We sell treatment equipment to physiotherapy practices and gyms. They ask for a red and near-infrared LED light panel on a wheeled stand, for people standing up or lying on a couch.

1. Light: red (660 nm) and near-infrared (850 nm), each dimmable on its own. Lit field at least 1,600 x 500 mm. At least 40 mW/cm² at 150 mm.
2. The light turns from upright to face down and locks in both positions. One person does this with at most 60 N at the light's end.
3. Face down, the light can be set anywhere from 1,000 to 1,300 mm above the floor, at the press of a key, in at most 60 seconds from end to end. It keeps its height with the power off.
4. It works over our couches: 600 mm wide and centred under the light, 150 mm free below the frame, 900 mm between the legs. Staff stand on the far side, so at floor level the last 150 mm under the light's outer edge stays free for their feet.
5. It does not tip on a 10 degree slope, at any height and with the wheels swung any way. The wheels have brakes.
6. Locked, the light takes a hand's pull of 250 N at its end without lasting damage.
7. Everything runs from one 230 V, 10 A circuit.
8. Sessions of up to 20 minutes, timed at the light, follow one another all day in dry rooms at 25 °C. If the light overheats, it goes off without help from the timer.
9. Anything lifted into place at the customer's weighs at most 15 kg. The complete unit weighs at most 130 kg.
10. We expect to sell 1,000 a year. Factory cost should stay below 2,500 euros.

The designer's answer:

**1. Four light panels, because of the 15 kg limit**

The lit field needs over a thousand LEDs with drivers and cooling, which comes to about 47 kg. One panel is far too heavy to lift, and two of 23 kg are too. Four panels of 300 x 918 x 85 mm weigh 11.7 kg each, about 12.1 with wires and powder. In a 2 x 2 array their lens holes cover 1,801 x 576 mm. One case design serves all four, which helps the cost.

**2. How much light a 10 A circuit allows**

- Each panel has 34 rows of 9 LEDs, half red and half infrared. The pitch is 30 mm, the rows are 26 apart and every second row is shifted by 15, so neighbours are 30 mm apart all round.
- The LEDs form six series strings of 51, three of each colour, each on its own constant-current driver. A warm string cannot draw more current, and each colour dims alone.
- At 0.7 A a panel's LEDs take 3 x (112 + 82) V x 0.7 A = 407 W. Their rated 1 A would take 582 W a panel, or 10.1 A for four before driver losses. So they run at 0.7 A.
- With drivers and fans a panel draws about 455 W. The whole unit, lift included, is rated 1,950 W, or 8.5 A.
- A polycarbonate lens over each LED narrows the beam to about 30 degrees. If 40 % of the power becomes light and 83 % of that leaves the lens, 407 x 0.4 x 0.83 / 2,754 cm² = 49 mW/cm².

**3. Getting the heat out**

The cost aim decides the LED board: 0.8 mm glass laminate with thermal vias, not a metal core. The vias cost about 17 K/W; at 0.8 W of heat per LED that is 14 K, so about 69 °C under the LED on a 55 °C sink, plus what the silicone pad adds. The LED's data sheet must show that it lasts at that. Two finned aluminium extrusions lie behind the board on silicone pads. Four 120 mm fans blow onto the fins, and the air leaves by 3.5 mm slots in the walls. A thermostat on each sink opens at 70 °C and cuts the drivers' mains feed directly.

**4. One column, beside the light**

- A column behind the light is in the way: when the light turns face down, its lower half swings back through it. The pivot would have to stand about 0.96 m in front, and the 56 kg of panels, rails and arm would make 56 x 9.81 x 0.96 = 527 N m.
- A second column on the far side would stand where the staff put their feet.
- So one column stands at the side, and an arm along the pivot axis carries the array 354 mm out. A centred 600 mm couch clears the column by 31 mm. The price is 56 x 9.81 x 0.354 = 195 N m of offset moment.

**5. A lift that stays put**

A gas-spring lift would push up with about 460 N once the panels are off for service. A screw does not. A Tr 16 x 4 spindle inside the inner tube, turned by a worm gear motor at 120 rpm, lifts 8 mm/s: 360 mm in 45 s. Thread and worm both hold without power. Weight and guide friction come to about 1,300 N, which needs some 2 N m of the motor's 4.

The inner tube is 35 x 65 x 3 mm, the outer 45 x 80 x 2. Two acetal guides take the offset moment, so the spindle isn't bent. At full height their middles are 176 mm apart: 195 / 0.176 = 1.1 kN each, or 1.6 kN when a hand also pulls down on the light's centre line with 250 N. Without that pull the inner tube sees about 37 N/mm².

The lower stop leaves the array more than 50 mm above the base at any tilt.

**6. Turning the array by hand**

The array's weight lies in front of the pivot and pulls it toward face down with 45 N m. A damped 600 N gas spring on a 59 mm lever holds back 35. The remaining 10 N m is 11 N at the array's end, 0.92 m away.

An 8 mm index pin, 130 mm from the axis, locks both positions. A 250 N pull gives 250 x 0.921 / 0.130 = 1.8 kN, or 35 N/mm² of shear in the pin. A clamp takes out the play. Separate stops end the swing about half a degree past each hole.

**7. Staying upright on short legs**

The couch legs and the staff's feet limit the base. Without ballast, at full height, the centre of mass lies about 1,160 mm up and 140 mm inside the wheel line: it tips at 7 degrees. The 25 mm of leg length still allowed adds one degree. So 25 kg of steel hangs under the base, in three plates. Estimated tipping angles are then 10.3 degrees at full height and 13.7 near the bottom, with flex and play included.

The base is a 4 mm plate over welded 25 x 40 x 2 tube, 122 mm high, so it passes under the couch.

**8. Making it at 1,000 stands, 4,000 panels and 1.2 million lenses a year**

- Panel faces and covers: 1 mm steel, turret punched, so few hole sizes. The side band is punched, folded and welded round the face.
- Lenses and column guides: injection moulded, so drafted and pulled one way.
- Heat sinks: extruded, sawn and drilled.
- Stand: stock S235 and S355 tube, sawn and drilled; plates laser cut, the thick ballast flame cut. Welded in jigs, then powder coated with threads and seats masked. Closed tubes need vents.
- Bush seats and the tilt stop's groove: machined after welding.
- Spindle: rolled thread. Lift nut, pivot shaft and stacking posts: turned.

**9. Bought parts**

LED drivers, 12 V supplies, fans, thermostats, mains inlets and outlets, jacks, lift motor with control and radio handset, thrust bearing, pivot bushes, gas spring, index plunger, clamp knob, braked 70 mm castors, fasteners.

**10. Order of assembly**

1. Weld and coat base, column tubes, head, arm and panel cases.
2. Glue the lenses to the LED boards. Screw board, pads, sinks and thermostats into each case, then fit the control board and keypad.
3. Fit fans, drivers, supply and sockets to the cover; wire, earth and close it.
4. Bolt on the ballast and screw in the castors.
5. Press the nut into the lower guide and clip it. Slip the thrust bearing onto the spindle's lower end, run the nut on from above and fit the stop disc. Slip the collar over the inner tube, push the spindle up into the tube and pin the guide. Lower all this into the outer tube; fix the collar, then the spindle's shim and pin.
6. Bolt the column to the base from below. Fit motor, control and head.
7. Push the arm's shaft through the head and retain it. Fit gas spring and clamp.
8. Bolt on the lower panels. Drop each upper panel over four headed posts and slide it 8 mm back; it stands by itself while it is bolted. Plug in the cords.

**11. Check against the brief**

1. Field 1,801 x 576 mm: met. Colours: set by the LEDs ordered, dimmed separately. Intensity: about 49 mW/cm², to be tested.
2. Turns 90 degrees and locks at both ends: met. Force: 11 N plus friction and damping, to be tested.
3. Lenses 980 to 1,340 mm above the floor, 45 s, holds without power: met.
4. Couch: 31 mm beside the column, base 122 mm high and, under the couch, 782 mm across with the castors swung out, 175 mm free for feet: met.
5. Slope: 10.3 degrees estimated at the worst height. The margin is thin; to be tested. All castors have brakes.
6. 250 N pull: missed at the upper end of the upright light, where the stand tips first. It can also tip when the face-down light is pulled sideways or lengthwise, or lifted at one end with the castors swung inward. For upright use, where no couch is in the way, the base must get fold-out stabilisers reaching 0.6 m from the centre of mass on every side (250 x 2.4 / (112 x 9.81) = 0.55 m, plus flex), with a switch that keeps the upright light off until they are out. Elsewhere to be tested: the panel rails see about 110 N/mm². Feet of 6 mm under the pivot head could reach their yield stress, so they are 8 mm thick, which leaves (6/8)² = 56 % of that stress.
7. 8.5 A running: met. Inrush isn't shown: add it up for the 24 LED drivers, the four 12 V supplies and the lift control against a 10 A breaker, and start the panels in turn if it is too high. The lift has its own cord, so two plugs are needed.
8. Independent cut-out: fitted, but not proven for a stopped end fan, as the thermostats are screwed on 77 mm from the panel's middle and the end fans 335 mm. Work out the sinks' end temperature, and add thermostats there if it can pass 70 °C unnoticed. Timer: left to the control board's electronics, to be tested. Sinks at about 55 °C: to be tested.
9. 12.1 kg a panel, the rest rolled in on its castors: met. 112 kg complete before wires and cords, which leaves 18 kg for these, the longer legs and the stabilisers: to be added up.
10. Not costed: parts and work must be added up against the 2,500 euros before release. Stock tube, laminate boards and one panel case serve the aim.

Weak spots, all still open:

- A sideways push at 1.5 m tips the stand from about 125 N, under 15 % of its weight (165 N). Longer legs would cure it, but they take the staff's foot room. So the short legs must grow at their present angle, away from the light, and carry the ballast 900 mm further out, at the cost of floor space: 125 x 1.5 + 25 x 9.81 x 0.9 = 408 N m, which also holds the face-down light's sideways pull, 250 x 1.43 = 358. Their castors, now 0.46 m apart, would then stand 0.46 + 2 x 0.9 x tan 30° = 1.5 m apart, so these legs must fold in for doorways, and the light must not start before they are locked out again.
- The front castors can reach 256 mm ahead of the lenses, and the stabilisers about 500, so a standing user places the feet beside them or stands further off. We must ask the buyer whether that will do; if not, the front legs and stabilisers must move out of the standing place.
- The ballast bolts clear the floor by only 21 mm. If the buyer's customers have higher door sills, the lower ballast must become thinner and wider.

The model below still has the old base, without the stabilisers and the longer legs. Next:

1. Ask the buyer about the standing place and the door sills. Then redraw the base, add up its weight against the 130 kg and work out lifting at one end, pulling lengthwise and, with the short legs folded in, the slope again. This holds up release.
2. Push and pull a prototype, upright and face down.
3. Before release, also add up the inrush and the cost, work out the sinks' end temperature and check the LED's data sheet.

design.py (build123d, millimetres) builds the pieces and their assembly, and ends with product, the parts list, where each made piece names the folder of its shop programs. Its other words: bodies: what moves as one, the first standing still; joins: how the copies of a body hold; joints: a tree, each at 0 in the pose drawn; after: joints that move first; holds_by: the pair that keeps a setting, or hand, or load; stops: copies that meet at the end of a range; loops: pins that close a linkage; couples: gears, screws, belts and cables; rolls: how it runs on the floor; cables: drawn only; order: each copy with the way it comes from, and how far; show: about six seconds of the product at work; comes_out: pulls right out; along: threaded on before the wire is fixed; yearly: how many are made in a year; spec: the ratings, loads, sizes and flows of such a product. Part 1 of 3:

FILE: design.py
"""Four-panel red and infrared light therapy array on a wheeled, motor-driven lifting stand."""
from math import atan2, cos, degrees, hypot, radians, sin, sqrt, tan

from build123d import *


# Panel: x across, y up, z out of the face, which lies on z = 0
PANEL_W, PANEL_H, PANEL_R = 300, 918, 25
PANEL_D, SHEET, BEND_R = 85, 1, 1
GAP_X, GAP_Z = 2, 6  # between the panels
COLUMNS, ROWS, PITCH, ROW_PITCH = 9, 34, 30, 26
LENS_HOLE, LENS_NOSE, LENS_BORE = 19, 18.2, 7
LENS_RIM, LENS_RIM_T, LENS_CONE, LENS_FOOT, LENS_CAVITY, SKIRT, SKIRT_DRAFT = 21, 1.5, 16.6, 8.5, 6, 1.2, 0.1
ROOF_MIDDLE, ROOF_EDGE, BORE_FLOOR = 3.5, 4.5, 3  # the cavity's roof above the board and the bore's floor behind the rim, for a 30 degree beam
BOSS_H, LENS_GAP = 9.7, 0.3  # a 10 mm weld boss once it is welded, and the air behind the face that takes up its scatter
FLANGE, RELIEF, SEAM = 11.8, 2, 0.2
CLINCH = {3: (4.2, 6.3, 1.5), 6: (8.7, 11, 4)}  # self-clinching nuts by thread: hole, body, height
MOUNT_X, MOUNT_Y, MOUNT_HOLE, BAR, BAR_WALL, BAR_L = 75, 130, 7, 20, 1.5, 274
COVER_SCREW_IN, COVER_SCREW_X, COVER_SCREW_Y, COVER_HOLE = 7, 45, (-390, -MOUNT_Y, MOUNT_Y, 390), 4
VENT_L, VENT_W, VENT_PITCH, VENT_DEPTH = 36, 3.5, 7.5, 32  # level with the fins, and too narrow for a 4 mm rod
SIDE_VENTS, SIDE_VENT_Y, END_VENTS, END_VENT_X, COVER_VENT_X = 38, 245, 12, 52, (-110, -40, 0, 40, 110)
FOOT_X, FOOT_D, FOOT_H = 109, 15, 10
FOOT_DEPTHS = (15, 65)
POST_D, POST_NECK, POST_NECK_L, POST_HEAD, POST_HEAD_T, POST_L, POST_RELIEF = 12, 4, 1.6, 8, 2, 8, 0.9
KEYHOLE_D, KEYHOLE_W, KEYHOLE_L = 9, 5, 8
BOARD_W, BOARD_H, BOARD_T, BOARD_R = 272, 888, 0.8, 3  # thin, so that the LEDs' heat passes
PAD_W, PAD_T, PAD_R, PAD_HOLE, BOSS_HOLE = 130, 0.5, 1, 4, 3.7
STRING, STRING_ENDS, WIRE_HOLE = 51, ((0, 10), (11, 16), (11, 10), (22, 10), (22, 16), (33, 10)), 1.1  # LEDs in series; each end's row, and its pad's distance from it
SINK_W, SINK_L, SINK_X, SINK_BASE = 127, 866, 67.5, 2.5
FINS, FIN_PITCH, FIN_T, FIN_H, FIN_R = 13, 10, 1.5, 12, 0.5
BOSS_ROWS, BOSS_SPAN, THERMOSTAT_LUG = range(2, ROWS, 6), 90, 0.5
FAN, FAN_T, FAN_HOLES, FAN_Y = 120, 25, 105, (-335, -205, 205, 335)  # standard 120 mm fans, which blow inward onto the fins
GRILLE_AF, GRILLE_PITCH, GRILLE_R = 9, 10.5, 53
DRIVER_L, DRIVER_W, DRIVER_H, DRIVER_PITCH, DRIVERS, SUPPLY_L, SUPPLY_AT = 212, 30, 30, 40, 6, 132, (112, -270)
LUG_L, LUG_T, LUG_HOLE, LUG_HOLE_IN = 14, 3, 4.5, 6  # of the drivers and the 12 V supply
INLET_AT, INLET_CUT = (-112, 190), (27.5, 47.5)  # IEC 60320 C14
OUTLET_AT, OUTLET_CUT = (-112, 265), (32.5, 24.8)  # IEC 60320 C13
JACKS_AT, JACK_HOLE = ((-112, -190), (-112, -220)), 6.2  # 3.5 mm jacks
EARTH_AT, WALL_STUD_Y, EARTH_DEPTH, TAG_T = (-112, 233), 412, 66, 0.8
CONTROL_W, CONTROL_H, CONTROL_T, CONTROL_R, CONTROL_DEPTH, CONTROL_STANDOFF = 44, 160, 1.6, 2, 57, 8
CONTROL_HOLES, STANDOFF_D = (35, 112), CLINCH[3][0]
WINDOW, KEYS_Y, KEY_SLOT_W = (26, 20), (36, 22, -22, -36), 16  # a slot round each pair of keys, the same either way up
KEYPAD, KEYPAD_T, KEYPAD_R, SPACER_T = (44, 100), 0.125, 4, 0.2
TERMINAL_Y, TERMINAL_PITCH = 73.5, 5.08
TERMINALS = {"0V": (-2.5, 1), "12V": (-1.5, 1), "dim0": (0.5, 1), "red": (1.5, 1), "infrared": (2.5, 1), "fans+ 1": (-3, -1), "fans- 1": (-2, -1),
             "fans+ 2": (-1, -1), "fans- 2": (0, -1), "link": (1.5, -1), "link0": (2.5, -1)}  # place in pitches, board end

# Base: the column stands on the origin
WELD_GAP = 0.18  # a side, where a welded piece enters another
WHEEL_D, TYRE_T, TRAIL, CASTOR_H = 70, 5.5, 24, 76
WHEEL_W, WHEEL_GAP, STEM_L = 19, 18, 15
SOCKET_D, SOCKET_L, SOCKET_PROUD, SOCKET_TAP_L, SOCKET_DRILL_L = 16, 41.5, 2, 18, 24
LEG_W, LEG_H, LEG_WALL, LEG_R = 25, 40, 2, 3
RAIL_Y, KNEE_LEFT, KNEE_RIGHT = 178, -55, 205
LONG_LEG, LONG_ANGLE, SHORT_LEG, SHORT_ANGLE, CASTOR_IN = 290, 35, 140, 30, 35
BASE_T, OVERHANG = 4, 3
FRONT_R, LEFT_R, RIGHT_R, LEFT_ANGLE, RIGHT_ANGLE = 400, 170, 165, 57, 45  # the plate's hollow edges
CROSS_X, CROSS_L, VENT_HOLE = (-40, 170), 2 * RAIL_Y - LEG_W, 6
PLATE_T, COLUMN_PAD_W, BALLAST_X, BALLAST_Y = 10, 310, 65, 97
BALLAST_L, BALLAST_W, BALLAST_T, BALLAST_BOLT_X = 180, 120, 40, 60
LOWER_BALLAST_FRONT, LOWER_BALLAST_REAR = 250, 370

# Column
OUTER_W, OUTER_L, INNER_W = 45, 595, 35
OUTER_D, OUTER_WALL, OUTER_R, INNER_D, INNER_WALL, INNER_R = 80, 2, 4, 65, 3, 5  # precision tube to EN 10305-5, its seam scarfed inside
LIP, PIN_DOWN, PIN_D = 3, 16, 5
GUIDE_L, GUIDE_PIN_HOLE, PIN_L, DRAFT = 30, 5.4, 6, 0.5
GUIDE_PLAY, GUIDE_SEAT = 0.2, 0.1  # a side, where a guide slides and where it sits; guides are graded to each lot of tube
GUIDE_GROOVE, GUIDE_RIB, GUIDE_WALL = 8, 9, 2.8
GUIDE_FLOOR, GUIDE_BOSS, GUIDE_BOSS_H, GUIDE_CORE, PIN_UP, FLOOR_LAP = 4, 28, 16, 21.2, 12, 2.4
NUT_D, NUT_TIGHT, NUT_L, NUT_FLANGE_D, NUT_FLANGE_T = 22, 0.08, 26, 35, 4
NUT_GROOVE_D, NUT_GROOVE_W, RING_T, RING_B, RING_LUG, RING_WIDE, RING_HOLE, RING_GAP = 21, 1.3, 1.2, 2.8, 4.2, 4, 2, 3.6  # DIN 471 22 x 1.2
COLUMN_BOLTS = (23, 50)
LIFT_DOWN, LIFT_UP = 10, 350  # at the lower stop the array swings over 50 clear of the base
SPINDLE_D, LEAD, JOURNAL_PLAY, SPINDLE_END_PLAY = 16, 4, 0.03, 0.8  # Tr 16 x 4 to ISO 2904, greased
JOURNAL_D, JOURNAL_L, FLAT_ACROSS, FLAT_L = 10, 56, 8.5, 28
CROSS_PIN_D, CROSS_PIN_L, CROSS_PIN_WALL, CROSS_PIN_CHAMFER, CROSS_PIN_SLOT = 3, 16, 0.6, 0.6, 0.36  # ISO 8752, its slot in line with the load
SHIM_D, SHIM_BORE, SHIM_T = 16, 10.06, 1  # DIN 988, greased
STOP_D, STOP_T, STOP_TAP_L, STOP_DRILL_L = 25, 4, 13, 16
THRUST_H, WASHER_T = 9, 2  # bearing 51100 and its backing washer
MOTOR_H, MOTOR_SCREWS = 32, ((-14, 0), (36, -22), (36, 22))
LIFT_BOX_SCREWS, LIFT_BOX_W, LIFT_BOX_H, BASE_EARTH_X = 200, 38, 40, 138
RIVET_NUT_D, RIVET_NUT_L, RIVET_NUT_HEAD = 7, 9, 1
HANDSET_DOWN, MAGNET_D, MAGNET_T = 90, 20, 3

# Head and arm: the pivot axis runs along x
AXIS_Z, ARRAY_X = 1125, 354
HEAD_D, HEAD_X0, PLUG_X = 80, -50, 11
HEAD_WALL, HEAD_L, HEAD_DISC_IN = 4, 108, 20
TOP_W, TOP_T, HEAD_FOOT_T, HEAD_FOOT_DOWN = 100, 8, 8, 37
TOP_D, HEAD_BOLTS = 120, (23, 100)
SHAFT_D, SHAFT_HEAD, SHAFT_HEAD_L, BUSH_D, BUSH_FLANGE, BUSH_CHAMFER = 30, 35, 10, 34, 2, 2
SHAFT_PLAY, SHAFT_END_PLAY, SHAFT_TAP_L, SHAFT_DRILL_L = 0.03, 0.8, 22, 28
RING_R, LUG_W, HEAD_FLANGE_T, TILT = 46, 44, 12, 90
DISC_R, DISC_T, DISC_FLAT, DISC_RIM, FRICTION_T = 95, 8, 40, 18, 3
INDEX_R, INDEX_PIN, INDEX_HOLE, PLUNGER_D, PLUNGER_L, PLUNGER_TRAVEL, PLUNGER_GAP = 130, 8, 8.4, 16, 26, 8, 1
CLAMP_R, CLAMP_D, CLAMP_SLOT, CLAMP_WASHER_T = 80, 6, 8, 1.6
TILT_STOP_R, TILT_STOP_D, TILT_STOP_L, GROOVE_W, GROOVE_DEPTH, GROOVE_RIM = 56, 18, 23, 19, 8, 19
ANCHOR_R, CRANK_R, ANCHOR_D, CRANK_NUT = 290, 60, 20, 6.8
STRUT_L, STRUT_STROKE, STRUT_BODY, STRUT_END, BALL_RISE, BALL_THREAD = 304, 100, 153, 24, 13, 16.5
ARM, ARM_WALL, ARM_R, ARM_L = 50, 2.5, 5, 540
RAIL, RAIL_WALL, RAIL_R, RAIL_L, RAIL_ACCESS, PLUG_TIGHT = 25, 2, 3, 1240, 13, 0.08
TIE_H, TIE_T = 180, 3
STRAP_SLOT, STRAP_PITCH = (22, 5), (24, 130)

# Places that follow from the sizes
BAND_BACK = SHEET - PANEL_D
BOARD_Z, LENS_H, LENS_Z = -SHEET - BOSS_H - BOARD_T, BOSS_H - LENS_GAP, -SHEET - LENS_GAP
LEDS = [(PITCH * (i + row % 2 / 2 - COLUMNS / 2 + 0.25), ROW_PITCH * ((ROWS - 1) / 2 - row), ("red", "infrared")[(i + (row + 1) // 2) % 2])
        for row in range(ROWS) for i in range(COLUMNS)]
SINK_HOLES = [(s * BOSS_SPAN / 2, LEDS[row * COLUMNS][1] + ROW_PITCH * 2 / 3) for row in BOSS_ROWS for s in (-1, 1)]
BOSSES = [(s * (SINK_X + x), s * y) for s in (-1, 1) for x, y in SINK_HOLES]
THERMOSTATS = [min(half, key=lambda at: hypot(*at)) for half in (BOSSES[:len(SINK_HOLES)], BOSSES[len(SINK_HOLES):])]
WIRE_PADS = {colour: [(0, LEDS[row * COLUMNS][1] + side * away) for row, away in STRING_ENDS] for colour, side in (("red", 1), ("infrared", -1))}
COVER_SCREWS = [(s * (PANEL_W / 2 - COVER_SCREW_IN), y) for s in (-1, 1) for y in COVER_SCREW_Y]
COVER_SCREWS += [(x, s * (PANEL_H / 2 - COVER_SCREW_IN)) for s in (-1, 1) for x in (-COVER_SCREW_X, COVER_SCREW_X)]
KEY_SLOT_L, KEY_SLOTS = KEYS_Y[0] - KEYS_Y[1] + KEY_SLOT_W, [(0, sum(pair) / 2) for pair in (KEYS_Y[:2], KEYS_Y[2:])]
KEYHOLES = [(x, depth) for x in (-FOOT_X, FOOT_X) for depth in FOOT_DEPTHS]
DRIVER_Y = [DRIVER_PITCH * (k - (DRIVERS - 1) / 2) for k in range(DRIVERS)]
DRIVER_SCREWS = [(s * (DRIVER_L / 2 - LUG_HOLE_IN), y) for y in DRIVER_Y for s in (-1, 1)]
DRIVER_SCREWS += [(SUPPLY_AT[0], SUPPLY_AT[1] + s * (SUPPLY_L / 2 - LUG_HOLE_IN)) for s in (-1, 1)]
COVER_VENTS = [(x, y + DRIVER_PITCH / 2) for y in DRIVER_Y[:-1] for x in COVER_VENT_X]
MOUNTS = [(x, y) for y in (-MOUNT_Y, MOUNT_Y) for x in (-MOUNT_X, MOUNT_X)]
GRILLE = [(x, y) for j in range(-6, 7) for i in range(-6, 7)
          for x, y in [(GRILLE_PITCH * j * cos(radians(30)), GRILLE_PITCH * (i + j % 2 / 2))] if sqrt(x * x + y * y) < GRILLE_R]
LEG_Z = CASTOR_H + SOCKET_PROUD + LEG_H / 2
BASE_Z = LEG_Z + LEG_H / 2
RIM_Z = BASE_Z + OUTER_L
SHOULDER_Z = BASE_Z + PLATE_T + THRUST_H + WASHER_T
NUT_Z = SHOULDER_Z + LIFT_DOWN + NUT_FLANGE_T
GUIDE_Z = NUT_Z + GUIDE_FLOOR
SPINDLE_L = LIFT_DOWN + NUT_FLANGE_T + NUT_L + LIFT_UP
CROSS_PIN_DOWN = SHOULDER_Z - BASE_Z + SPINDLE_END_PLAY + SHIM_T + CROSS_PIN_D / 2
HEAD_FOOT_Z = AXIS_Z - HEAD_FOOT_DOWN - HEAD_FOOT_T
HEAD_FOOT_Y = sqrt(HEAD_D ** 2 / 4 - HEAD_FOOT_DOWN ** 2)
INNER_L = HEAD_FOOT_Z - TOP_T - GUIDE_Z
FLANGE_X = HEAD_X0 + HEAD_L
DISC_X = FLANGE_X + HEAD_FLANGE_T + FRICTION_T
SHAFT_L = DISC_X + DISC_T - HEAD_X0 - HEAD_DISC_IN + BUSH_FLANGE + SHAFT_END_PLAY
ANCHOR_L, STRUT_SPAN = FRICTION_T + DISC_T + CRANK_NUT, hypot(ANCHOR_R, CRANK_R)
PANEL_DX, PANEL_DZ = (PANEL_W + GAP_X) / 2, (PANEL_H + GAP_Z) / 2
RAIL_HOLES = [s * PANEL_DZ + y for s in (-1, 1) for y in (-MOUNT_Y, MOUNT_Y)]
TIE_W = 2 * (PANEL_DX - MOUNT_X - WELD_GAP) - RAIL
UP, DOWN = (Align.CENTER, Align.CENTER, Align.MIN), (Align.CENTER, Align.CENTER, Align.MAX)


def corners(dx, dy):
    return [(i * dx / 2, j * dy / 2) for i in (-1, 1) for j in (-1, 1)]


def polar(r, angle):
    return r * cos(radians(angle)), r * sin(radians(angle))


def holes(d, places):
    """Round holes in the sketch being drawn."""
    with Locations(*places):
        Circle(d / 2, mode=Mode.SUBTRACT)


def ring(outside, bore, high):
    with BuildPart() as part:
        Cylinder(outside / 2, high, align=UP)
        Hole(bore / 2)
    return part.part


FAN_SCREWS = [(x, fan + y) for fan in FAN_Y for x, y in corners(FAN_HOLES, FAN_HOLES)]
LIFT_BOX_HOLES, BALLAST_HOLES = [(s * LIFT_BOX_SCREWS / 2, 0) for s in (-1, 1)], [(s * BALLAST_BOLT_X, 0) for s in (-1, 1)]
BALLAST_BOLTS = [(BALLAST_X + x, s * BALLAST_Y + y) for s in (-1, 1) for x, y in BALLAST_HOLES]
INDEX_AT, ANCHOR_AT, CRANK_AT = (INDEX_R, 0), (ANCHOR_R, 0), polar(CRANK_R, -TILT)
CLAMP_AT, TILT_STOP_AT = polar(CLAMP_R, TILT), (TILT_STOP_R, 0)


# ---------------------------------------------------------------- panel
def make_face_plate():
    with BuildPart() as face:
        with BuildSketch():
            RectangleRounded(PANEL_W, PANEL_H, PANEL_R)
            holes(LENS_HOLE, [led[:2] for led in LEDS])
        extrude(amount=-SHEET)
    return face.part


def vents(middle, count):
    """Two rows of slots in the sketch being drawn."""
    with Locations((-middle, -VENT_DEPTH), (middle, -VENT_DEPTH)):
        with GridLocations(VENT_PITCH, 0, count, 1):
            SlotOverall(VENT_L, VENT_W, rotation=90)


def make_side_band():
    side = Plane((PANEL_W / 2, 0, -CONTROL_DEPTH), (0, 0, -1), (1, 0, 0))
    with BuildPart() as band:
        with BuildSketch(Plane.XY.offset(-SHEET)):
            RectangleRounded(PANEL_W, PANEL_H, PANEL_R)
            offset(amount=-SHEET, mode=Mode.SUBTRACT)
        extrude(amount=BAND_BACK + SHEET)
        for turn, across, along in ((0, PANEL_W, PANEL_H), (90, PANEL_H, PANEL_W), (180, PANEL_W, PANEL_H), (270, PANEL_H, PANEL_W)):
            section = Plane.XZ.rotated((0, 0, turn))
            straight, bend = along / 2 - PANEL_R, BEND_R + SHEET
            with BuildSketch(section):  # reliefs beside the flange
                with Locations((across / 2, BAND_BACK)):
                    Rectangle(4 * SHEET, 2 * (bend + SHEET))
            extrude(amount=straight - RELIEF, both=True, mode=Mode.SUBTRACT)
            with BuildSketch(section):  # the flange that takes the cover
                x, z = (across - SHEET) / 2, BAND_BACK + SHEET / 2
                with BuildLine():
                    FilletPolyline((x, BAND_BACK + bend + SHEET), (x, z), (across / 2 - FLANGE, z), radius=BEND_R + SHEET / 2)
                trace(line_width=SHEET)
            extrude(amount=straight - 2 * RELIEF, both=True)
        with Locations(*[(x, y, BAND_BACK) for x, y in COVER_SCREWS]):
            Cylinder(CLINCH[3][0] / 2, SHEET, align=UP, mode=Mode.SUBTRACT)
        with BuildSketch(Plane.XZ):  # a keyhole's narrow end takes a foot, a stacking post, or the neck of the post below
            with Locations(*[(x, -depth - KEYHOLE_L) for x, depth in KEYHOLES]):
                Circle(KEYHOLE_D / 2)
                SlotCenterPoint((0, KEYHOLE_L / 2), (0, KEYHOLE_L), KEYHOLE_W)
            vents(END_VENT_X, END_VENTS)
        extrude(amount=PANEL_H / 2, both=True, mode=Mode.SUBTRACT)
        with BuildSketch(Plane.YZ):
            vents(SIDE_VENT_Y, SIDE_VENTS)
        extrude(amount=PANEL_W / 2, both=True, mode=Mode.SUBTRACT)
        with BuildSketch(side):
            Rectangle(*WINDOW)
            with Locations(*KEY_SLOTS):
                SlotOverall(KEY_SLOT_L, KEY_SLOT_W, rotation=90)
            with Locations(*corners(*CONTROL_HOLES)):
                Circle(STANDOFF_D / 2)
        extrude(amount=-SHEET, mode=Mode.SUBTRACT)
        with Locations((0, -PANEL_H / 2, 0)):  # the seam, welded and ground flush
            Box(SEAM, 3 * FLANGE, PANEL_D, align=DOWN, mode=Mode.SUBTRACT)
    return band.part


def make_rear_cover():
    with BuildPart() as cover:
        with BuildSketch():
            RectangleRounded(PANEL_W - 2 * SHEET, PANEL_H - 2 * SHEET, PANEL_R - SHEET)
            with Locations(*[(x, fan + y) for fan in FAN_Y for x, y in GRILLE]):
                RegularPolygon(GRILLE_AF / 2, 6, major_radius=False, mode=Mode.SUBTRACT)
            for at, cut in ((INLET_AT, INLET_CUT), (OUTLET_AT, OUTLET_CUT)):
                with Locations(at):
                    Rectangle(*cut, mode=Mode.SUBTRACT)
            holes(COVER_HOLE, COVER_SCREWS)
            with Locations(*COVER_VENTS):  # draw air along the middle of the fins and between the drivers
                SlotOverall(VENT_L, VENT_W, mode=Mode.SUBTRACT)
            holes(LUG_HOLE, DRIVER_SCREWS)
            holes(JACK_HOLE, [*FAN_SCREWS, *JACKS_AT])
            holes(MOUNT_HOLE, MOUNTS)
        extrude(amount=-SHEET)
    return cover.part


def make_keypad_film():
    """It seals the window, and the keys are pressed through it."""
    with BuildPart() as film:
        with BuildSketch():
            RectangleRounded(*KEYPAD, KEYPAD_R)
        extrude(amount=KEYPAD_T)
    return film.part


def make_keypad_spacer():
    """Adhesive on both faces; it holds the film on the case and clear of the keys."""
    with BuildPart() as spacer:
        with BuildSketch():
            RectangleRounded(*KEYPAD, KEYPAD_R)
            Rectangle(*WINDOW, mode=Mode.SUBTRACT)
            with Locations(*KEY_SLOTS):
                SlotOverall(KEY_SLOT_L, KEY_SLOT_W, rotation=90, mode=Mode.SUBTRACT)
        extrude(amount=SPACER_T)
    return spacer.part


def make_mounting_bar():
    """A channel inside the cover, which takes the panel bolts' pull out to the screws at its edges."""
    with BuildPart() as bar:
        Box(BAR_L, BAR, BAR, align=UP)
        with Locations((0, 0, BAR_WALL)):
            Box(BAR_L, BAR - 2 * BAR_WALL, BAR, align=UP, mode=Mode.SUBTRACT)
        with GridLocations(2 * MOUNT_X, 0, 2, 1):
            Hole(CLINCH[6][0] / 2)
    return bar.part

def make_lens():
    """Reflecting cone over one LED, in a skirt that is glued to the board. Its rim, on z = 0, covers the hole from behind, and its nose is flush with the face."""
    bore, cavity, skirt = LENS_BORE / 2, LENS_CAVITY / 2, LENS_RIM / 2 - SKIRT_DRAFT
    with BuildPart() as lens:
        with BuildSketch(Plane.XZ):
            with BuildLine():
                Polyline((0, -BORE_FLOOR), (bore - 0.3, -BORE_FLOOR), (bore, -LENS_Z), (LENS_NOSE / 2, -LENS_Z), (LENS_NOSE / 2, 0), (LENS_RIM / 2 - 0.04, 0), (LENS_RIM / 2, -LENS_RIM_T),
                         (skirt, -LENS_H), (skirt - SKIRT, -LENS_H), (skirt - SKIRT - SKIRT_DRAFT, -LENS_RIM_T),
                         (LENS_CONE / 2, -LENS_RIM_T), (LENS_FOOT / 2, -LENS_H), (cavity, -LENS_H), (cavity - 0.2, ROOF_EDGE - LENS_H))
                TangentArc((0, ROOF_MIDDLE - LENS_H), (cavity - 0.2, ROOF_EDGE - LENS_H), tangent=(1, 0))
                Line((0, ROOF_MIDDLE - LENS_H), (0, -BORE_FLOOR))
            make_face()
        revolve(axis=Axis.Z)
    return lens.part


def make_led_board():
    with BuildPart() as board:
        with BuildSketch():
            RectangleRounded(BOARD_W, BOARD_H, BOARD_R)
            holes(BOSS_HOLE, BOSSES)
            holes(WIRE_HOLE, WIRE_PADS["red"] + WIRE_PADS["infrared"])
        extrude(amount=BOARD_T)
    return board.part


def make_thermal_pad():
    """Filled silicone of 2 W/mK, tacky on both faces; it also insulates the board from the sink."""
    with BuildPart() as pad:
        with BuildSketch():
            RectangleRounded(PAD_W, SINK_L, PAD_R)
            holes(PAD_HOLE, SINK_HOLES)
        extrude(amount=-PAD_T)
    return pad.part


def make_heat_sink():
    with BuildPart() as sink:
        with BuildSketch(Plane.XZ) as section:
            Rectangle(SINK_W, SINK_BASE, align=(Align.CENTER, Align.MAX))
            with GridLocations(FIN_PITCH, 0, FINS, 1):
                Rectangle(FIN_T, SINK_BASE + FIN_H, align=(Align.CENTER, Align.MAX))
            fillet(section.vertices(), FIN_R)
        extrude(amount=SINK_L / 2, both=True)
        with Locations(*SINK_HOLES):
            Hole(BOSS_HOLE / 2)
    return sink.part


def make_control_board():
    with BuildPart() as board:
        with BuildSketch():
            RectangleRounded(CONTROL_W, CONTROL_H, CONTROL_R)
            holes(3.2, corners(*CONTROL_HOLES))
        extrude(amount=CONTROL_T)
    return board.part


def make_stacking_post():
    """Stands on the lower panel; the upper one drops over its head and slides back to lock."""
    with BuildPart() as post:
        Cylinder(POST_D / 2, GAP_Z, align=UP)
        Cylinder(POST_NECK / 2, GAP_Z + POST_NECK_L, align=UP)
        with Locations((0, 0, GAP_Z + POST_NECK_L)):
            Cylinder(POST_HEAD / 2, POST_HEAD_T, align=UP)
        Cylinder(4 / 2, POST_L, align=DOWN)
        chamfer(post.edges().group_by(Axis.Z)[0] + post.edges().group_by(Axis.Z)[-1], 0.5)
        Cylinder(4 / 2, POST_RELIEF, align=DOWN, mode=Mode.SUBTRACT)
        Cylinder(3 / 2, POST_RELIEF, align=DOWN)
    return post.part


# ---------------------------------------------------------------- base
def tube(w, h, wall, r, length, start=0, end=0):
    """Steel box section along x from 0, with a mitre at each end."""
    with BuildPart() as part:
        with BuildSketch(Plane.YZ.offset(-w)):
            RectangleRounded(w, h, r)
            RectangleRounded(w - 2 * wall, h - 2 * wall, r - wall, mode=Mode.SUBTRACT)
        extrude(amount=length + 2 * w)
        split(bisect_by=Plane((0, 0, 0), z_dir=(*polar(1, -start), 0)))
        split(bisect_by=Plane((length, 0, 0), z_dir=(*polar(1, -end), 0)), keep=Keep.BOTTOM)
    return part.part


def leg(length, mitre):
    with BuildPart() as part:
        add(tube(LEG_W, LEG_H, LEG_WALL, LEG_R, length, mitre))
        with Locations((length - CASTOR_IN, 0)):
            Hole(SOCKET_D / 2)
    return part.part


def make_castor_socket():
    """Stands in both walls of a leg, and takes the castor's M10 stem."""
    with BuildPart() as socket:
        Cylinder(SOCKET_D / 2, SOCKET_L, align=DOWN)
        Hole(10 / 2, SOCKET_TAP_L)
        Hole(8.5 / 2, SOCKET_DRILL_L)
    return socket.part


def make_long_leg():
    return leg(LONG_LEG, -LONG_ANGLE / 2)


def make_short_leg():
    return leg(SHORT_LEG, SHORT_ANGLE / 2)


def make_base_rail():
    with BuildPart() as rail:
        add(tube(LEG_W, LEG_H, LEG_WALL, LEG_R, KNEE_RIGHT - KNEE_LEFT, -SHORT_ANGLE / 2, LONG_ANGLE / 2))
        with Locations(*[((KNEE_RIGHT - KNEE_LEFT) / 2 + x, y, LEG_H / 2) for x, y in LIFT_BOX_HOLES]):  # the rear rail is turned over, and carries the lift control
            Hole(RIVET_NUT_D / 2, LEG_WALL)
    return rail.part


def make_cross_tube():
    with BuildPart() as part:
        add(tube(LEG_W, LEG_H, LEG_WALL, LEG_R, CROSS_L))
        with Locations((CROSS_L / 2, 0, -LEG_H / 2)):
            Hole(VENT_HOLE / 2, LEG_WALL)
    return part.part


LONG_AT, SHORT_AT = Location((KNEE_RIGHT, -RAIL_Y), -LONG_ANGLE), Location((KNEE_LEFT, -RAIL_Y), 180 + SHORT_ANGLE)


def make_base_plate():
    half = LEG_W / 2 + OVERHANG
    a, b = [(SHORT_AT * Pos(SHORT_LEG + OVERHANG, y)).position for y in (-half, half)]
    c, d = [(LONG_AT * Pos(LONG_LEG, y)).position for y in (-half, half)]
    short, long = tan(radians(SHORT_ANGLE)), tan(radians(LONG_ANGLE))
    x = (c.Y - b.Y + short * b.X + long * c.X) / (short + long)  # where the legs' outer edges meet
    left, right = Vector(a.X - a.Y / tan(radians(LEFT_ANGLE)), 0), Vector(d.X + d.Y / tan(radians(RIGHT_ANGLE)), 0)
    front = [a, b, Vector(x, b.Y + short * (x - b.X)), c, d]
    back = [Vector(p.X, -p.Y) for p in reversed(front)]
    with BuildPart() as plate:
        with BuildSketch() as outline:
            Polygon(left, *front, right, *back, align=None)
            for at, r in ((left, LEFT_R), (right, RIGHT_R), (front[2], FRONT_R), (back[2], FRONT_R), *[(p, 2) for p in front[:2] + front[3:] + back[:2] + back[3:]]):
                fillet(outline.vertices().sort_by_distance(at)[0], r)
            RectangleRounded(OUTER_W + 1, OUTER_D + 1, 2, mode=Mode.SUBTRACT)
        extrude(amount=BASE_T)
    return plate.part


def make_column_pad():
    """Seats the column, and carries the motor and the ballast."""
    with BuildPart() as pad:
        with BuildSketch():
            with Locations((BALLAST_X, 0)):
                RectangleRounded(BALLAST_L, COLUMN_PAD_W, 10)
            holes(18, [(0, 0)])
            holes(5, MOTOR_SCREWS)
            holes(8, BALLAST_BOLTS)
        extrude(amount=PLATE_T)
        with Locations(Plane.YX):
            with GridLocations(*COLUMN_BOLTS[::-1], 2, 2):
                CounterSinkHole(9 / 2, 18 / 2, counter_sink_angle=90)
    return pad.part


def make_ballast():
    """Two of these and the lower ballast keep the stand upright on 10 degrees, at full height and with the castors swung inward."""
    with BuildPart() as ballast:
        with BuildSketch():
            RectangleRounded(BALLAST_L, BALLAST_W, 10)
            holes(9, BALLAST_HOLES)
        extrude(amount=BALLAST_T)
    return ballast.part


def make_lower_ballast():
    """Hangs under the rear ballast; its slanted ends follow the base plate's hollow edges."""
    front, rear, y = LOWER_BALLAST_FRONT / 2, LOWER_BALLAST_REAR / 2, BALLAST_W / 2
    with BuildPart() as ballast:
        with BuildSketch() as outline:
            Polygon((-front, -y), (front, -y), (rear, y), (-rear, y), align=None)
            fillet(outline.vertices(), 10)
            holes(9, BALLAST_HOLES)
        extrude(amount=BALLAST_T)
    return ballast.part


# ---------------------------------------------------------------- column
def column_tube(w, d, wall, r, length, pin_z):
    with BuildPart() as part:
        with BuildSketch():
            RectangleRounded(w, d, r)
            RectangleRounded(w - 2 * wall, d - 2 * wall, r - wall, mode=Mode.SUBTRACT)
        extrude(amount=length)
        with Locations(Location((0, 0, pin_z), (90, 0, 0))):  # for the screws or spring pins that hold the guide
            Hole(PIN_D / 2)
    return part.part


def make_outer_tube():
    return column_tube(OUTER_W, OUTER_D, OUTER_WALL, OUTER_R, OUTER_L, OUTER_L - PIN_DOWN)


def make_inner_tube():
    return column_tube(INNER_W, INNER_D, INNER_WALL, INNER_R, INNER_L, PIN_UP)


def make_foot_plate():
    with BuildPart() as plate:
        with BuildSketch():
            RectangleRounded(OUTER_W - 2 * (OUTER_WALL + WELD_GAP), OUTER_D - 2 * (OUTER_WALL + WELD_GAP), 3)
            holes(JOURNAL_D + 1, [(0, 0)])
            holes(8, corners(*COLUMN_BOLTS))
        extrude(amount=PLATE_T)
    return plate.part


def make_top_plate():
    with BuildPart() as plate:
        with BuildSketch():
            RectangleRounded(TOP_W, TOP_D, 2)
            holes(8, corners(*HEAD_BOLTS))
        extrude(amount=TOP_T)
    return plate.part


def guide_sleeve(pin_z, drilled, outer_play, inner_play):
    """The greased sleeve between the two tubes, rising from z = 0."""
    with BuildPart() as sleeve:
        with BuildSketch():
            RectangleRounded(OUTER_W - 2 * (OUTER_WALL + outer_play), OUTER_D - 2 * (OUTER_WALL + outer_play), INNER_R + 2)
        extrude(amount=GUIDE_L, taper=DRAFT)
        with BuildSketch():
            RectangleRounded(INNER_W + 2 * inner_play, INNER_D + 2 * inner_play, INNER_R - 0.5)
        extrude(amount=GUIDE_L, taper=-DRAFT, mode=Mode.SUBTRACT)
        with BuildSketch():  # grooves beside the pins even out the thick walls
            with GridLocations(GUIDE_GROOVE + GUIDE_RIB, OUTER_D - 2 * OUTER_WALL, 2, 2):
                RectangleRounded(GUIDE_GROOVE, OUTER_D - INNER_D - 2 * (OUTER_WALL + GUIDE_WALL), 1)
        extrude(amount=GUIDE_L, taper=-DRAFT, mode=Mode.SUBTRACT)
        if drilled:
            with Locations(Location((0, 0, pin_z), (90, 0, 0))):
                Hole(GUIDE_PIN_HOLE / 2)
    return sleeve.part


def make_guide_collar(drilled=True):
    with BuildPart() as collar:
        with BuildSketch():
            RectangleRounded(OUTER_W, OUTER_D, OUTER_R)
            RectangleRounded(INNER_W + 2 * GUIDE_PLAY, INNER_D + 2 * GUIDE_PLAY, INNER_R - 0.5, mode=Mode.SUBTRACT)
        extrude(amount=-LIP)
        add(guide_sleeve(PIN_DOWN, drilled, GUIDE_SEAT, GUIDE_PLAY))
    return collar.part


def make_lower_guide(drilled=True):
    """The inner tube stands on its floor, and the floor on the nut's flange."""
    with BuildPart() as guide:
        with BuildSketch():
            RectangleRounded(OUTER_W - 2 * (OUTER_WALL + GUIDE_PLAY), INNER_D + 2 * FLOOR_LAP, INNER_R + 2)
        extrude(amount=-GUIDE_FLOOR, taper=1)
        add(guide_sleeve(PIN_UP, drilled, GUIDE_PLAY, GUIDE_SEAT))
        with BuildSketch():
            Circle(GUIDE_BOSS / 2)
        extrude(amount=GUIDE_BOSS_H, taper=DRAFT)
        Cone(GUIDE_CORE / 2, GUIDE_CORE / 2 + 0.2, GUIDE_BOSS_H, align=UP, mode=Mode.SUBTRACT)
        Hole((NUT_D if drilled else GUIDE_CORE) / 2)
    return guide.part


def make_lift_nut():
    """Knurled where it is pressed into the lower guide, and clipped above it; its flange lies under the inner tube's walls."""
    with BuildPart() as nut:
        Cylinder((NUT_D + NUT_TIGHT) / 2, NUT_L, align=UP)
        chamfer(nut.edges().sort_by(Axis.Z)[-1], 1)
        Cylinder(NUT_FLANGE_D / 2, NUT_FLANGE_T, align=DOWN)
        with Locations((0, 0, GUIDE_FLOOR + GUIDE_BOSS_H)):
            Cylinder(NUT_D, NUT_GROOVE_W, align=UP, mode=Mode.SUBTRACT)
            Cylinder(NUT_GROOVE_D / 2, NUT_GROOVE_W, align=UP)
        Hole(SPINDLE_D / 2)
    return nut.part


def make_spindle():
    """Threaded right down to its shoulder, so that the nut reaches the lower stop."""
    with BuildPart() as spindle:
        Cylinder((JOURNAL_D - JOURNAL_PLAY) / 2, JOURNAL_L, align=DOWN)
        chamfer(spindle.edges().sort_by(Axis.Z)[0], 0.5)
        Cylinder(SPINDLE_D / 2, SPINDLE_L, align=UP)
        with Locations(Location((0, 0, -CROSS_PIN_DOWN), (0, 90, 0))):  # for the pin that holds it down when the nut meets the lower stop
            Hole(CROSS_PIN_D / 2)
        with Locations((0, FLAT_ACROSS, -JOURNAL_L)):  # the flat that the motor drives
            Box(JOURNAL_D, JOURNAL_D, FLAT_L, align=UP, mode=Mode.SUBTRACT)
        with Locations((0, 0, SPINDLE_L)):
            Hole(6 / 2, STOP_TAP_L)
            Hole(5 / 2, STOP_DRILL_L)
    return spindle.part


def make_stop_disc():
    return ring(STOP_D, 6.6, STOP_T)


# ---------------------------------------------------------------- head and arm
def make_head_tube():
    with BuildPart() as head:
        with BuildSketch(Plane.YZ.offset(HEAD_X0)):
            Circle(HEAD_D / 2)
            Circle(HEAD_D / 2 - HEAD_WALL, mode=Mode.SUBTRACT)
        extrude(amount=HEAD_L)
        with BuildSketch(Plane.XZ):  # vents for welding and coating
            with Locations((-PLUG_X, 0), (PLUG_X, 0)):
                Circle(VENT_HOLE / 2)
        extrude(amount=HEAD_D, mode=Mode.SUBTRACT)
    return head.part


def make_head_foot():
    with BuildPart() as foot:
        with BuildSketch():
            with Locations((0, (TOP_D / 2 + HEAD_FOOT_Y) / 2)):
                RectangleRounded(TOP_W, TOP_D / 2 - HEAD_FOOT_Y, 2)
            holes(9, corners(*HEAD_BOLTS)[1::2])
        extrude(amount=HEAD_FOOT_T)
    return foot.part


def bush_seat(z):
    """In the plate being built; the chamfer clears the radius under the bush's flange."""
    with Locations((0, 0, z)):
        CounterSinkHole(BUSH_D / 2, BUSH_D / 2 + BUSH_CHAMFER, counter_sink_angle=90)


def make_head_disc():
    with BuildPart() as disc:
        Cylinder(HEAD_D / 2 - HEAD_WALL - WELD_GAP, PLATE_T, align=UP)
        bush_seat(PLATE_T)
    return disc.part


def make_head_flange():
    """Its long lug carries the index plunger and the gas spring, its short one the clamp. The tilt stop runs in a blind groove, which the index disc covers."""
    with BuildPart() as flange:
        with BuildSketch() as outline:
            Circle(TILT_STOP_R + GROOVE_RIM)
            Rectangle(INDEX_R, INDEX_R, align=(Align.MIN, Align.MIN), mode=Mode.INTERSECT)
            Circle(RING_R)
            for x, y in (ANCHOR_AT, CLAMP_AT):
                SlotCenterPoint((x / 2, y / 2), (x, y), LUG_W)
            fillet(outline.vertices().filter_by(lambda v: round(Vector(v).length) in (RING_R, TILT_STOP_R + GROOVE_RIM)), 10)
            holes(PLUNGER_D, [INDEX_AT])
            holes(CLAMP_D, [CLAMP_AT])
            holes(9, [ANCHOR_AT])
        extrude(amount=HEAD_FLANGE_T)
        bush_seat(HEAD_FLANGE_T)
        with BuildSketch(Plane.XY.offset(HEAD_FLANGE_T)):
            SlotArc(Edge.make_circle(TILT_STOP_R, start_angle=0, end_angle=TILT), GROOVE_W)
        extrude(amount=-GROOVE_DEPTH, mode=Mode.SUBTRACT)
    return flange.part


def make_anchor_boss():
    return ring(ANCHOR_D, 8, ANCHOR_L)


def make_index_disc():
    """Two holes for the index pin and a slot for the clamp, all too narrow for a fingertip."""
    with BuildPart() as disc:
        with BuildSketch() as outline:
            Circle(INDEX_R)
            Rectangle(INDEX_R, INDEX_R, align=(Align.MIN, Align.MAX), mode=Mode.INTERSECT)
            offset(amount=DISC_RIM)
            Circle(DISC_R)
            split(bisect_by=Plane.YZ.offset(-DISC_FLAT))
            fillet(outline.vertices().filter_by(lambda v: abs(Vector(v).length - DISC_R) < 0.01), 8)
            SlotArc(Edge.make_circle(CLAMP_R, start_angle=0, end_angle=TILT), CLAMP_SLOT, mode=Mode.SUBTRACT)
            holes(SHAFT_D + 2 * WELD_GAP, [(0, 0)])
            holes(TILT_STOP_D + 2 * WELD_GAP, [TILT_STOP_AT])
            holes(INDEX_HOLE, [INDEX_AT, polar(INDEX_R, -TILT)])
            holes(8, [CRANK_AT])
        extrude(amount=DISC_T)
    return disc.part


def make_tilt_stop():
    """Meets the ends of its groove just past the index holes, before the clamp's slot ends."""
    with BuildPart() as stop:
        Cylinder(TILT_STOP_D / 2, TILT_STOP_L, align=UP)
    return stop.part


def make_pivot_shaft():
    """Its head is welded on the arm's side of the index disc, and sets it square and to depth."""
    with BuildPart() as shaft:
        Cylinder((SHAFT_D - SHAFT_PLAY) / 2, SHAFT_L, align=UP)
        chamfer(shaft.edges().sort_by(Axis.Z)[-1], 1)
        Cylinder(SHAFT_HEAD / 2, SHAFT_HEAD_L, align=DOWN)
        with Locations((0, 0, SHAFT_L)):
            Hole(12 / 2, SHAFT_TAP_L)
            Hole(10.2 / 2, SHAFT_DRILL_L)
    return shaft.part


def make_arm():
    return tube(ARM, ARM, ARM_WALL, ARM_R, ARM_L)


def make_panel_rail():
    with BuildPart() as rail:
        add(tube(RAIL, RAIL, RAIL_WALL, RAIL_R, RAIL_L))
        with Locations(*[(RAIL_L / 2 + x, 0, RAIL / 2) for x in RAIL_HOLES]):  # the bolt's head passes the rear wall and clamps the front one
            CounterBoreHole(MOUNT_HOLE / 2, RAIL_ACCESS / 2, RAIL / 2)
    return rail.part


def make_tie_plate():
    with BuildPart() as plate:
        with BuildSketch():
            RectangleRounded(TIE_W, TIE_H, 2)
            with Locations(*corners(*STRAP_PITCH)):  # for the straps that hold the cords
                SlotOverall(*STRAP_SLOT, rotation=90, mode=Mode.SUBTRACT)
        extrude(amount=TIE_T)
    return plate.part


# ---------------------------------------------------------------- bought parts
def hexagon(across, high, bore=0):
    with BuildPart() as part:
        with BuildSketch():
            RegularPolygon(across / 2, 6, major_radius=False)
            if bore:
                holes(bore, [(0, 0)])
        extrude(amount=high)
    return part.part


def flanged(outside, bore, length, flange, thick):
    """A bush or insert nut: the flange stands on z = 0 and the body goes down."""
    with BuildPart() as part:
        Cylinder(flange / 2, thick, align=UP)
        Cylinder(outside / 2, length, align=DOWN)
        Hole(bore / 2)
    return part.part


def clinch_nut(d):
    hole, body, high = CLINCH[d]
    return flanged(hole, d, 0.9, body, high)


def make_flange_nut():
    with BuildPart() as nut:
        add(hexagon(7, 4.6))
        Cylinder(10 / 2, 0.8, align=UP)
        Hole(4 / 2)
    return nut.part

def screw(d, length, kind, head=0, high=0, key=0):
    with BuildPart() as part:
        Cylinder(d / 2, length, align=DOWN)
        if kind == "hexagon":
            add(hexagon(head, high))
        elif kind == "countersunk":
            Cone(d / 2, head / 2, (head - d) / 2, align=DOWN)
        else:
            Cylinder(head / 2, high, align=UP)
            rim = part.edges().sort_by(Axis.Z)[-1]
            fillet(rim, 0.85 * high) if kind == "button" else chamfer(rim, 0.3 * high)
        with BuildSketch(Plane.XY.offset(high)):
            if key:
                RegularPolygon(key / 2, 6, major_radius=False)
            else:
                Rectangle(d, d / 5)
                Rectangle(d / 5, d)
        if kind != "hexagon":
            extrude(amount=-0.45 * d, mode=Mode.SUBTRACT)
    return part.part


def make_weld_boss():
    with BuildPart() as boss:
        Cylinder(7.5 / 2, 1, align=DOWN)
        Cylinder(6 / 2, BOSS_H, align=DOWN)
        with Locations((0, 0, -BOSS_H)):
            Hole(3 / 2, 8)
    return boss.part


def make_fan():
    with BuildPart() as fan:
        with BuildSketch():
            RectangleRounded(FAN, FAN, 6)
            holes(FAN - 4, [(0, 0)])
            holes(4.3, corners(FAN_HOLES, FAN_HOLES))
        extrude(amount=FAN_T)
        Cylinder(21, FAN_T - 1, align=UP)
        Box(FAN - 1, 4, 3, align=UP)
        Box(4, FAN - 1, 3, align=UP)
        with Locations(*[Rot(0, 0, k * 360 / 7) * Location((36, 0, 14), (40, 0, 0)) for k in range(7)]):
            Box(38, 26, 1.5)
    return fan.part


def potted(length):
    """An LED driver or the 12 V supply, along x. Its push-in terminals are sunk in the top: mains at -x, low voltage at +x."""
    with BuildPart() as case:
        Box(length, DRIVER_W, LUG_T, align=UP)
        Box(length - 2 * LUG_L, DRIVER_W, DRIVER_H, align=UP)
        with GridLocations(length - 2 * LUG_HOLE_IN, 0, 2, 1):
            Hole(LUG_HOLE / 2)
    return case.part


def make_thermostat():
    """Lies between two fins, with its lug under a sink screw."""
    with BuildPart() as thermostat:
        with Locations((0, 10)):
            Box(7, 27, THERMOSTAT_LUG, align=UP)
        with Locations((0, 14.5)):
            Box(7, 18, 4, align=UP)
        Hole(3.4 / 2)
    return thermostat.part


def socket_body(cut, tabs):
    """A mains socket that snaps from +z into a wall of 1.2, the sheet with its powder."""
    (w, h), barb = cut, -1.25
    with BuildPart() as body:
        Box(w + 3.5, h + 4, 3, align=UP)
        Box(w - 0.4, h - 0.4, 24, align=DOWN)
        with BuildSketch(Plane.XZ):
            Polygon((-w / 2 - 0.6, barb), (-w / 2 + 0.5, -7), (w / 2 - 0.5, -7), (w / 2 + 0.6, barb), align=None)
        extrude(amount=4, both=True)
        with Locations(*[(x, y, -24) for x, y in tabs.values()]):
            Box(0.8, 4.8, 8, align=DOWN)
    return body.part


INLET_TABS = {"L": (7, -15.5), "N": (-7, -15.5), "E": (0, -11.5), "L in": (4, 10.5), "N in": (-4, 10.5), "L out": (4, 17.5), "N out": (-4, 17.5)}
OUTLET_TABS = {"L": (7, -2), "N": (-7, -2), "E": (0, 2)}


def make_mains_inlet():
    with BuildPart() as inlet:
        add(socket_body(INLET_CUT, INLET_TABS))
        with BuildSketch(Plane.XY.offset(3)):
            Polygon((-12.3, -21.8), (12.3, -21.8), (12.3, -10.2), (7.3, -5.2), (-7.3, -5.2), (-12.3, -10.2), align=None)
        extrude(amount=-16.5, mode=Mode.SUBTRACT)
        with Locations(*[(*INLET_TABS[pin], -13.5) for pin in "LNE"]):
            Box(2, 4, 15, align=UP)
        with Locations((0, 0.3, 3)):
            Box(23, 7, 0.6, align=UP)  # fuse drawer
        with Locations((0, 14, 3)):
            Box(19.2, 13, 18, mode=Mode.SUBTRACT)
    return inlet.part


def make_mains_rocker():
    with BuildPart() as rocker:
        with BuildSketch(Plane.XZ):
            Polygon((-8.8, 3.2), (-8.2, -3), (8.2, -3), (8.8, 3.2), (0, 1.8), align=None)
        extrude(amount=6.3, both=True)
    return rocker.part


def make_link_outlet():
    with BuildPart() as outlet:
        add(socket_body(OUTLET_CUT, OUTLET_TABS))
        with Locations(*[(x, y, 3) for x, y in OUTLET_TABS.values()]):
            Box(2.4, 5, 16, align=DOWN, mode=Mode.SUBTRACT)
    return outlet.part


def make_link_jack():
    with BuildPart() as jack:
        Box(9, 10.5, 10, align=DOWN)
        Cylinder(6 / 2, 4.5, align=UP)
        with Locations((0, 0, 4.5)):
            Hole(3.6 / 2, 14)
        with Locations((-2.8, 3.6, -10), (2.8, 3.6, -10)):
            Box(1.2, 0.3, 3.5, align=DOWN)
    return jack.part


def make_earth_stud():
    with BuildPart() as stud:
        Cylinder(5.5 / 2, 1, align=UP)
        Cylinder(4 / 2, 10, align=UP)
    return stud.part


def make_earth_tag():
    with BuildPart() as tag:
        with BuildSketch():
            SlotCenterPoint((5, 0), (10, 0), 8.5)
            holes(4.3, [(0, 0)])
        extrude(amount=TAG_T)
        with Locations((13, 0, 0)):
            Box(6, 4, 4, align=UP)
    return tag.part


def make_panel_foot():
    with BuildPart() as foot:
        Cone(FOOT_D / 2 - 1.5, FOOT_D / 2, FOOT_H, align=DOWN)
        fillet(foot.edges().sort_by(Axis.Z)[0], 2)
        Cylinder(4 / 2, 10, align=UP)
    return foot.part


def make_castor_stem():
    with BuildPart() as stem:
        add(hexagon(14, -6))
        Cylinder(10 / 2, STEM_L, align=UP)
        Cylinder(10 / 2, 36, align=DOWN)
    return stem.part


AXLE = Location((TRAIL, 0, WHEEL_D / 2 - CASTOR_H), (90, 0, 0))


def make_castor_hood():
    with BuildPart() as hood:
        with BuildSketch(AXLE):
            Circle(WHEEL_D / 2 + 3)
            Circle(WHEEL_D / 2 + 1, mode=Mode.SUBTRACT)
            Polygon((0, 0), polar(WHEEL_D, 55), polar(WHEEL_D, 112), align=None, mode=Mode.INTERSECT)
        extrude(amount=WHEEL_GAP / 2 + WHEEL_W - 4, both=True)
        with BuildSketch(AXLE):
            Circle(WHEEL_D * 0.3)
            Polygon((0, 0), polar(WHEEL_D / 2 + 2, 55), polar(WHEEL_D / 2 + 2, 83), polar(WHEEL_D / 2 + 2, 112), (-TRAIL, 10), align=None)
            with Locations((31, 29)):  # brake lever
                Rectangle(22, 3)
        extrude(amount=WHEEL_GAP / 2 - 0.5, both=True)
        with Locations((0, 0, -6.2)):
            Cylinder(WHEEL_GAP / 2 - 0.6, 38, align=DOWN)
        Hole(10.2 / 2, 36.2)
        with Locations(AXLE):
            Hole(8.2 / 2)
    return hood.part


def make_castor_wheels():
    with BuildPart() as wheels:
        with Locations(*[Pos(0, 0, s * (WHEEL_GAP + WHEEL_W) / 2) for s in (-1, 1)]):
            Cylinder(WHEEL_D / 2 - TYRE_T, WHEEL_W)
        Cylinder(8 / 2, WHEEL_GAP)
    return wheels.part


def make_castor_tyre():
    with BuildPart() as tyre:
        Cylinder(WHEEL_D / 2, WHEEL_W)
        fillet(tyre.edges().filter_by(GeomType.CIRCLE), 2.5)
        Hole(WHEEL_D / 2 - TYRE_T)
    return tyre.part


def make_lift_motor():
    with BuildPart() as motor:
        with BuildSketch():
            with Locations((9, 0)):
                RectangleRounded(70, 60, 6)
            holes(5.5, MOTOR_SCREWS)
        extrude(amount=-MOTOR_H)
        Hole(15.2 / 2, MOTOR_H - 2)
        with Locations(Location((44, 0, -22), (0, 90, 0))):
            Cylinder(21, 80, align=UP)
    return motor.part


def make_motor_shaft():
    with BuildPart() as shaft:
        with BuildSketch():
            Circle(JOURNAL_D / 2 + 0.05)
            split(bisect_by=Plane.XZ.offset(JOURNAL_D / 2 - FLAT_ACROSS - 0.05))
        bore = extrude(amount=-MOTOR_H, mode=Mode.PRIVATE)
        Cylinder(15 / 2, MOTOR_H - 2.1, align=DOWN)
        add(bore, mode=Mode.SUBTRACT)
    return shaft.part


def make_lift_control():
    with BuildPart() as box:
        with BuildSketch():
            RectangleRounded(LIFT_BOX_SCREWS + 14, LIFT_BOX_W, 5)
            holes(5.5, LIFT_BOX_HOLES)
        extrude(amount=-3)
        Box(LIFT_BOX_SCREWS - 16, LIFT_BOX_W, LIFT_BOX_H, align=DOWN)
        with Locations((-40, LIFT_BOX_W / 2, -LIFT_BOX_H / 2)):  # IEC 60320 C14 inlet
            Box(24.6, 33, 16.6, mode=Mode.SUBTRACT)
    return box.part


def make_handset():
    """Keys for up and down, which act only while held, and three stored heights."""
    with BuildPart() as handset:
        with BuildSketch():
            RectangleRounded(36, 100, 8)
        extrude(amount=12)
        fillet(handset.edges().group_by(Axis.Z)[-1], 2)
        with Locations((0, 0, 12)):
            with GridLocations(0, 17, 1, 5):
                Cylinder(12 / 2, 1, align=UP)
        Cylinder(MAGNET_D / 2 + 0.05, MAGNET_T, align=UP, mode=Mode.SUBTRACT)
    return handset.part


def make_magnet():
    with BuildPart() as magnet:
        Cylinder(MAGNET_D / 2, MAGNET_T, align=UP)
        chamfer(magnet.edges().filter_by(GeomType.CIRCLE), 0.15)
    return magnet.part


def make_nut_clip():
    inner, across = NUT_GROOVE_D / 2, (RING_GAP + RING_WIDE) / 2
    with BuildPart() as clip:
        with BuildSketch() as flat:
            with Locations((0, 0.2 * RING_B)):
                Circle(inner + 0.8 * RING_B)
            with Locations((-across, -0.6 * inner), (across, -0.6 * inner)):
                Rectangle(RING_WIDE, inner + RING_LUG, align=(Align.CENTER, Align.MAX))
            Circle(inner + RING_LUG, mode=Mode.INTERSECT)
            Circle(inner, mode=Mode.SUBTRACT)
            Rectangle(RING_GAP, inner + 2 * RING_LUG, align=(Align.CENTER, Align.MAX), mode=Mode.SUBTRACT)
            fillet(flat.vertices(), 0.15 * RING_B)
            holes(RING_HOLE, [(x, -sqrt((inner + RING_LUG - RING_HOLE) ** 2 - across ** 2)) for x in (-across, across)])
        extrude(amount=RING_T)
    return clip.part


def make_cross_pin():
    with BuildPart() as pin:
        with Locations((0, 0, -CROSS_PIN_L / 2)):
            Cylinder(CROSS_PIN_D / 2, CROSS_PIN_L)
            chamfer(pin.edges().filter_by(GeomType.CIRCLE), CROSS_PIN_CHAMFER, 0.5 * CROSS_PIN_WALL)
            Cylinder(CROSS_PIN_D / 2 - CROSS_PIN_WALL, CROSS_PIN_L, mode=Mode.SUBTRACT)
        with Locations((0, -CROSS_PIN_D / 2, -CROSS_PIN_L / 2)):
            Box(CROSS_PIN_SLOT, CROSS_PIN_D, CROSS_PIN_L, mode=Mode.SUBTRACT)
    return pin.part


def make_set_screw():
    with BuildPart() as grub:
        Cylinder(PIN_D / 2, 5, align=DOWN)
        chamfer(grub.edges().sort_by(Axis.Z)[0], 0.6)
        add(hexagon(2.5, -2), mode=Mode.SUBTRACT)
    return grub.part


def make_vent_plug():
    with BuildPart() as plug:
        Cone(8.5 / 2, 3, 1, align=UP)
        Cylinder(VENT_HOLE / 2 - 0.05, HEAD_WALL + 0.2, align=DOWN)
        with Locations((0, 0, -HEAD_WALL - 0.2)):  # barb
            Cone(VENT_HOLE / 2 - 0.4, VENT_HOLE / 2 + 0.35, 2, align=DOWN)
        Cylinder(VENT_HOLE / 2 - 1, 2 * HEAD_WALL, align=DOWN, mode=Mode.SUBTRACT)
        Box(1.5, 2 * VENT_HOLE, 2 * HEAD_WALL, align=DOWN, mode=Mode.SUBTRACT)
    return plug.part


def tube_plug(across, wall, r, head, deep):
    with BuildPart() as plug:
        with BuildSketch():
            RectangleRounded(across, across, r)
        extrude(amount=head)
        fillet(plug.edges().group_by(Axis.Z)[-1], 0.4 * head)
        with BuildSketch():  # a sleeve with ribs that fold back in the tube
            RectangleRounded(across - 2 * wall + PLUG_TIGHT, across - 2 * wall + PLUG_TIGHT, r - wall + PLUG_TIGHT / 2)
            Rectangle(across - 2 * wall - 5.6, across - 2 * wall - 5.6, mode=Mode.SUBTRACT)
        extrude(amount=-deep)
    return plug.part
